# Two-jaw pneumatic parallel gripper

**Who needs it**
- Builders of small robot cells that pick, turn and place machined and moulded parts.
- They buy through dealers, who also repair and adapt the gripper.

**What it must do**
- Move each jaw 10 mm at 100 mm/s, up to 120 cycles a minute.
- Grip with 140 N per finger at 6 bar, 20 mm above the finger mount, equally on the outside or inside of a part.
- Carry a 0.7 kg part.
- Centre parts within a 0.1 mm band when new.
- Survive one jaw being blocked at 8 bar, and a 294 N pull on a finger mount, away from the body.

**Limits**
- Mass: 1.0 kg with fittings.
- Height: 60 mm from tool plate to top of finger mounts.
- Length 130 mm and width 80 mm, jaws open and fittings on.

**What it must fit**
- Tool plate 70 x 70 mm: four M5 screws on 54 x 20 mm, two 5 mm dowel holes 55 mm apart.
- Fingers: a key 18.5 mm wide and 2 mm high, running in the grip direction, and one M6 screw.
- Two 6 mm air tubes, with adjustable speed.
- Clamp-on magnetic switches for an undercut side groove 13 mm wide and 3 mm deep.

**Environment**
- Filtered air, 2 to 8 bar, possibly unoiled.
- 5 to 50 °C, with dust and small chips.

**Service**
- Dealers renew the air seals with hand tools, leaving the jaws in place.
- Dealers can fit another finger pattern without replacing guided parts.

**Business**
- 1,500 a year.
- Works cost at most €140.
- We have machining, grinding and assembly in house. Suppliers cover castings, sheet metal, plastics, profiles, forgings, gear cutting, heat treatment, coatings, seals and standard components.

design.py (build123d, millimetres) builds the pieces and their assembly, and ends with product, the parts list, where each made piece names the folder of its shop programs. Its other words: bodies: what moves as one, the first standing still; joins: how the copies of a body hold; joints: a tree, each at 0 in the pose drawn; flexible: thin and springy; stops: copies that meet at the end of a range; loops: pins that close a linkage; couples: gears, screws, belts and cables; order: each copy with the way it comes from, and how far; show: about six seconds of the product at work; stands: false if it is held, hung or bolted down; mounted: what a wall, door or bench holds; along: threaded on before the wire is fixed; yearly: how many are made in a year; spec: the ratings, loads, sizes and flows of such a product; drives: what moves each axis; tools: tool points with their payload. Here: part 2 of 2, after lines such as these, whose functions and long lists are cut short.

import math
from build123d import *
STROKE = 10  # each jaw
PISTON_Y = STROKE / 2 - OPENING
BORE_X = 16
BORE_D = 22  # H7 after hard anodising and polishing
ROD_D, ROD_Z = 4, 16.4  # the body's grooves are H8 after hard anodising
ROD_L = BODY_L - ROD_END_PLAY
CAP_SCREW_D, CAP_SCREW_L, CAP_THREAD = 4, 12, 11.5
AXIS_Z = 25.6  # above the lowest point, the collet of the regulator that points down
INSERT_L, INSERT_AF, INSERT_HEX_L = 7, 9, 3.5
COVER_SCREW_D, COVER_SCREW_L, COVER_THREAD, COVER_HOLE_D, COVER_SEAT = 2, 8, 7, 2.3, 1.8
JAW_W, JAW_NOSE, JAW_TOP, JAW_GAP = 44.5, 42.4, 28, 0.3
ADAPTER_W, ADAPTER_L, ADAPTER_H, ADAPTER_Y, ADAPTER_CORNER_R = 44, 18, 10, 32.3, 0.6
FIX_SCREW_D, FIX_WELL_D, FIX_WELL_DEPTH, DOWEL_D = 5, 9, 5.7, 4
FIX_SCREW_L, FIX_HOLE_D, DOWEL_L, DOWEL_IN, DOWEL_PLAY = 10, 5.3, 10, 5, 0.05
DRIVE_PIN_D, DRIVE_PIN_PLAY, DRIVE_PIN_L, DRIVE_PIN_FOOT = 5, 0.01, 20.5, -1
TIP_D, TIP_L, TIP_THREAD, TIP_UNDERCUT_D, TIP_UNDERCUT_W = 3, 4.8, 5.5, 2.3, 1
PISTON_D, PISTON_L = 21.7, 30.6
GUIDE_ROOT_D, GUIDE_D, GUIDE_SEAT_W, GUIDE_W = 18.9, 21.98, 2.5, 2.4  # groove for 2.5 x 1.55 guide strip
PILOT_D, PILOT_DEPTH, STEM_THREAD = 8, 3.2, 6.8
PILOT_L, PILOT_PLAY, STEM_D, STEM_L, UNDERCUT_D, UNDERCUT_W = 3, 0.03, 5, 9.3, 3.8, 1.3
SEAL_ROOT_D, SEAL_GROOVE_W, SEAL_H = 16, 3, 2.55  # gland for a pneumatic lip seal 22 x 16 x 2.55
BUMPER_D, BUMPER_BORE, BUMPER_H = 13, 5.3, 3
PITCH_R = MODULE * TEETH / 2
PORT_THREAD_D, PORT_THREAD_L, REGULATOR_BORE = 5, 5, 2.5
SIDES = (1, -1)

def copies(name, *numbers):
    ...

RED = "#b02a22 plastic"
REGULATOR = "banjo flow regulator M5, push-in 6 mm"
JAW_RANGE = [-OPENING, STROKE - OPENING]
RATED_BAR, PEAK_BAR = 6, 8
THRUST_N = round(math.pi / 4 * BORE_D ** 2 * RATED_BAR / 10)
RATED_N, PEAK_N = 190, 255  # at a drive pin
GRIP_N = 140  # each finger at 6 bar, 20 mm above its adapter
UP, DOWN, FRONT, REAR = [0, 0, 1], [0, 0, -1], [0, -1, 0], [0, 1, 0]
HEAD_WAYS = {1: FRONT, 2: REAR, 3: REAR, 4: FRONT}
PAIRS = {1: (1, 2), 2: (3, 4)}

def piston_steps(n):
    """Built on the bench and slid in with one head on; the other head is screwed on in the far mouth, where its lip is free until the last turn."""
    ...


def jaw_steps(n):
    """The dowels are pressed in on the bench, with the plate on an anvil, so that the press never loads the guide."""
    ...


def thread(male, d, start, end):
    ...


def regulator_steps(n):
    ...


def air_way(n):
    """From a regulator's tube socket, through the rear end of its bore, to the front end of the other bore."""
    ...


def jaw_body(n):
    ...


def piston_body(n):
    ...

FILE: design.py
product = {
    "name": "Two-jaw pneumatic parallel gripper",
    "yearly": 1500,
    "pieces": {
        "Body": {"folder": "body", "material": "aluminium 6063-T6", "finish": "black anodised"},
        "Front cap": {"folder": "front_cap", "material": "PA6-GF30", "finish": RED},
        "Rear cap": {"folder": "rear_cap", "material": "PA6-GF30", "finish": RED},
        "Cover": {"folder": "cover", "material": "PA6-GF30", "finish": RED},
        "Jaw": {"folder": "jaw", "material": "alloy steel 42CrMo4", "finish": "#8a867e steel"},
        "Adapter": {"folder": "adapter", "material": "mild steel S235", "finish": "zinc steel"},
        "Piston": {"folder": "piston", "material": "stainless steel 420", "finish": "stainless steel",
                   "threads": [*[thread(False, STEM_D, [0, end * (PISTON_L / 2 - PILOT_DEPTH), 0], [0, end * (PISTON_L / 2 - PILOT_DEPTH - STEM_THREAD), 0]) for end in SIDES],
                               thread(False, TIP_D, [0, 0, DRIVE_PIN_FOOT], [0, 0, DRIVE_PIN_FOOT - TIP_THREAD])]},
        "Piston head": {"folder": "piston_head", "material": "aluminium 6061-T6", "finish": "aluminium",
                        "threads": [thread(True, STEM_D, [0, 0, -PILOT_L - UNDERCUT_W], [0, 0, -STEM_L])]},
        "Drive pin": {"folder": "drive_pin", "material": "case-hardening steel 16MnCr5", "finish": "steel",
                      "threads": [thread(True, TIP_D, [0, 0, -TIP_UNDERCUT_W], [0, 0, -TIP_L])]},
        "Port insert": {"folder": "port_insert", "material": "brass C360", "finish": "brass",
                        "threads": [thread(False, PORT_THREAD_D, [0, 0, 0], [0, 0, -INSERT_L])]},
        "Pinion": {"folder": "pinion", "material": "alloy steel 42CrMo4", "finish": "steel"},
        "Pinion pin": {"folder": "pinion_pin", "material": "bearing steel 100Cr6", "finish": "steel"},
        "Pinion bush": {"bought": "flanged sintered bronze bush 6 x 8 x 10", "material": "sintered bronze", "finish": "bronze", "grams": 1.9},
        "Pinion clip": {"bought": "circlip DIN 471 6 x 0.7", "material": "spring steel", "finish": "blackened steel", "grams": 0.1, "flexible": True},
        "Guide rod": {"bought": f"hardened and lapped pin {ROD_D} x {ROD_L}, graded in steps of 0.005", "material": "bearing steel 100Cr6", "finish": "steel", "grams": 5.6},
        "Piston seal": {"bought": f"pneumatic lip seal (U-cup) {BORE_D} x {SEAL_ROOT_D} x {SEAL_H}", "material": "rubber NBR", "finish": "black rubber", "grams": 0.4},
        "Guide ring": {"bought": f"split carbon-filled PTFE guide ring {BORE_D} x {GUIDE_ROOT_D} x {GUIDE_W}", "material": "PTFE", "finish": "dark grey plastic", "grams": 0.5, "flexible": True},
        "Bumper": {"bought": f"polyurethane washer {BUMPER_D} x {BUMPER_BORE} x {BUMPER_H}, 90 Shore A", "material": "TPU", "finish": "yellow rubber", "grams": 0.4},
        "Magnet": {"bought": "MAGNET 5x2"},
        "Cap seal": {"bought": "ORING 20x1.5", "material": "rubber NBR"},
        "Ball plug": {"bought": "BALL 3.5"},
        "Cap screw": {"bought": f"ISO4762 M{CAP_SCREW_D}x{CAP_SCREW_L}", "finish": "stainless steel"},
        "Cover screw": {"bought": f"ISO4762 M{COVER_SCREW_D}x{COVER_SCREW_L}", "finish": "blackened steel"},
        "Adapter screw": {"bought": f"ISO4762 M{FIX_SCREW_D}x{FIX_SCREW_L}", "finish": "zinc steel"},
        "Adapter dowel": {"bought": f"ISO2338 {DOWEL_D}x{DOWEL_L}"},
        "Locating pin": {"bought": "hardened dowel pin with domed end 5 x 14", "material": "bearing steel 100Cr6", "finish": "steel", "grams": 2.1},
        "Regulator bolt": {"bought": REGULATOR, "material": "brass C360", "finish": "#94834f brass", "grams": 12,
                           "threads": [thread(True, PORT_THREAD_D, [0, 0, 0], [0, 0, -PORT_THREAD_L])]},
        "Regulator needle": {"bought": REGULATOR, "material": "stainless steel 303", "finish": "steel", "grams": 1.4},
        "Regulator ring": {"bought": REGULATOR, "material": "brass CW617N", "finish": "nickel", "grams": 15},
        "Regulator collar": {"bought": REGULATOR, "material": "acetal (POM)", "finish": "black plastic", "grams": 0.3},
        "Regulator collet": {"bought": REGULATOR, "material": "acetal (POM)", "finish": "#e06a30 plastic", "grams": 0.4},
        "Regulator washer": {"bought": REGULATOR, "material": "PA6", "finish": "black plastic", "grams": 0.05},
    },
    "bodies": {
        "frame": ["Body-1"],
        "front piston": piston_body(1),
        "rear piston": piston_body(2),
        "front jaw": jaw_body(1),
        "rear jaw": jaw_body(2),
        "pinion": ["Pinion-1", "Pinion bush-1"],
    },
    "joins": [
        ["Pinion pin-1", "Body-1", "press"],
        ["Pinion bush-1", "Pinion-1", "press"],
        *[[plug, "Body-1", "press"] for plug in copies("Ball plug", 1, 2, 3, 4) + copies("Locating pin", 1, 2)],
        ["Pinion clip-1", "Pinion pin-1", "snap"],
        *[["Rear cap-1", insert, "overmould"] for insert in copies("Port insert", 1, 2)],
        *[[f"Guide ring-{k}", f"Piston-{n}", "snap"] for n in PAIRS for k in PAIRS[n]],
        *[[f"Magnet-{n}", f"Piston-{n}", "glue"] for n in PAIRS],
        *[[f"Bumper-{k}", f"Piston head-{k}", "press"] for k in HEAD_WAYS],
        *[[f"Adapter dowel-{k}", f"Jaw-{n}", "press"] for n in PAIRS for k in PAIRS[n]],
    ],
    "joints": [
        {"name": "grip", "type": "slide", "on": "frame", "moves": "front piston", "at": [BORE_X, PISTON_Y, AXIS_Z], "axis": FRONT, "range": JAW_RANGE},
        {"name": "pinion", "type": "hinge", "on": "frame", "moves": "pinion", "at": [0, 0, AXIS_Z], "axis": UP},
        {"name": "rear piston", "type": "slide", "on": "frame", "moves": "rear piston", "at": [-BORE_X, -PISTON_Y, AXIS_Z], "axis": REAR, "range": JAW_RANGE},
        {"name": "front jaw", "type": "slide", "on": "frame", "moves": "front jaw", "at": [BORE_X, PISTON_Y, AXIS_Z + ROD_Z], "axis": FRONT, "range": JAW_RANGE},
        {"name": "rear jaw", "type": "slide", "on": "frame", "moves": "rear jaw", "at": [-BORE_X, -PISTON_Y, AXIS_Z + ROD_Z], "axis": REAR, "range": JAW_RANGE},
    ],
    "loops": [
        {"between": ["front jaw", "front piston"], "type": "slot", "along": [1, 0, 0], "at": [BORE_X, PISTON_Y, AXIS_Z + ROD_Z], "axis": UP},
        {"between": ["rear jaw", "rear piston"], "type": "slot", "along": [1, 0, 0], "at": [-BORE_X, -PISTON_Y, AXIS_Z + ROD_Z], "axis": UP},
    ],
    "couples": [
        {"follows": "pinion", "drive": "grip", "ratio": -math.degrees(1 / PITCH_R), "between": ["Pinion-1", "Piston-1"]},
        {"follows": "rear piston", "drive": "pinion", "ratio": -math.radians(PITCH_R), "between": ["Piston-2", "Pinion-1"]},
    ],
    "stops": [
        {"joint": "grip", "at": JAW_RANGE[1], "between": ["Bumper-1", "Front cap-1"]},
        {"joint": "grip", "at": JAW_RANGE[0], "between": ["Bumper-2", "Rear cap-1"]},
    ],
    # A piston gives 228 N at 6 bar and 304 N at 8 bar, of which lip seals and guide rings take a sixth; the guide leaves a finger 157 N of the 190.
    "drives": [{"joint": "grip", "by": ["Body-1", "Piston-1"], "rated": RATED_N, "peak": PEAK_N, "speed": 100, "brake": False}],
    # No electrics. Air at 2 to 8 bar comes from a 5/2 valve on the robot: the port at +x opens, the port at -x shuts.
    "tools": [{"on": "Adapter-1", "at": [0, PISTON_Y - ADAPTER_Y, AXIS_Z + JAW_TOP + ADAPTER_H], "payload_kg": 0.7}],
    # Bores, rods and teeth are greased. Piston heads (1 N m), drive pins (0.5 N m), cap screws (0.6 N m) and the other screws take medium threadlocker.
    "order": [
        {"put": ["Body-1"]},
        {"put": copies("Ball plug", 1, 2), "from": FRONT, "travel": 10},
        {"put": copies("Ball plug", 3, 4), "from": REAR, "travel": 10},
        {"put": ["Pinion pin-1"], "from": UP, "travel": 40},
        {"put": copies("Locating pin", 1, 2), "from": DOWN, "travel": 12},
        *piston_steps(1),
        *piston_steps(2),
        # Both drive pins are held against the ends of their slots, on the side where the jaws shut: this clocks and times the racks while the pinion slides in.
        {"group": "bushed pinion", "steps": [{"put": ["Pinion-1"]}, {"put": ["Pinion bush-1"], "from": DOWN, "travel": 15}]},
        {"put": ["@bushed pinion"], "from": UP, "travel": 30},
        {"put": ["Pinion clip-1"], "from": UP, "travel": 20},
        {"group": "nested jaws", "steps": [
            jaw_steps(1), {"put": ["@dowelled jaw 1"]},
            jaw_steps(2), {"put": ["@dowelled jaw 2"], "from": REAR, "travel": 50}]},
        {"put": ["@nested jaws"], "from": UP, "travel": 15},
        {"put": copies("Guide rod", 1, 2), "from": REAR, "travel": 60},
        {"put": copies("Guide rod", 3, 4), "from": FRONT, "travel": 60},
        {"group": "blind cap", "steps": [{"put": ["Front cap-1"]}, {"put": copies("Cap seal", 1, 2), "from": REAR, "travel": 10}]},
        {"put": ["@blind cap"], "from": FRONT, "travel": 20},
        {"put": copies("Cap screw", *range(1, 7)), "from": FRONT, "travel": 25},
        {"group": "ported cap", "steps": [
            {"put": copies("Port insert", 1, 2)},
            {"put": ["Rear cap-1"], "from": FRONT, "travel": 15},
            {"put": copies("Cap seal", 3, 4), "from": FRONT, "travel": 10}]},
        {"put": ["@ported cap"], "from": REAR, "travel": 20},
        {"put": copies("Cap screw", *range(7, 13)), "from": REAR, "travel": 25},
        {"put": ["Cover-1"], "from": UP, "travel": 15},
        {"put": copies("Cover screw", 1, 2), "from": UP, "travel": 20},
        {"put": copies("Adapter", 1, 2), "from": UP, "travel": 12},
        {"put": copies("Adapter screw", 1, 2, 3, 4), "from": UP, "travel": 20},
        regulator_steps(1), {"put": ["@regulator 1"], "from": REAR, "travel": 15},
        regulator_steps(2), {"put": ["@regulator 2"], "from": REAR, "travel": 40},
    ],
    "show": [
        {"move": {"grip": JAW_RANGE[1]}, "seconds": 1.2},
        {"move": {"grip": JAW_RANGE[0]}, "seconds": 1.4},
        {"move": {"grip": JAW_RANGE[1]}, "seconds": 1.4},
        {"move": {"grip": JAW_RANGE[0]}, "seconds": 1.4},
        {"move": {"grip": 0}, "seconds": 0.6},
    ],
    "stands": False,
    "mounted": ["Body-1"],
    "spec": {
        "grams": 800,
        "mates": [["Body-1", "M5"], ["Adapter-1", "M6"], ["Adapter-2", "M6"]],
        "work": [{"drive": "grip", "by": "fluid", "out": "front jaw", "travel": STROKE, "newtons": GRIP_N, "rated": THRUST_N}],
        "loads": [*[{"in": copy, "bar": PEAK_BAR} for copy in ("Body-1", "Front cap-1", "Rear cap-1")],
                  {"on": "Adapter-1", "newtons": 294, "way": UP},
                  {"on": "Adapter-2", "newtons": 2 * PEAK_N, "way": REAR}],  # both pistons against one blocked jaw
        "flows": [air_way(1), air_way(2)],
    },
}
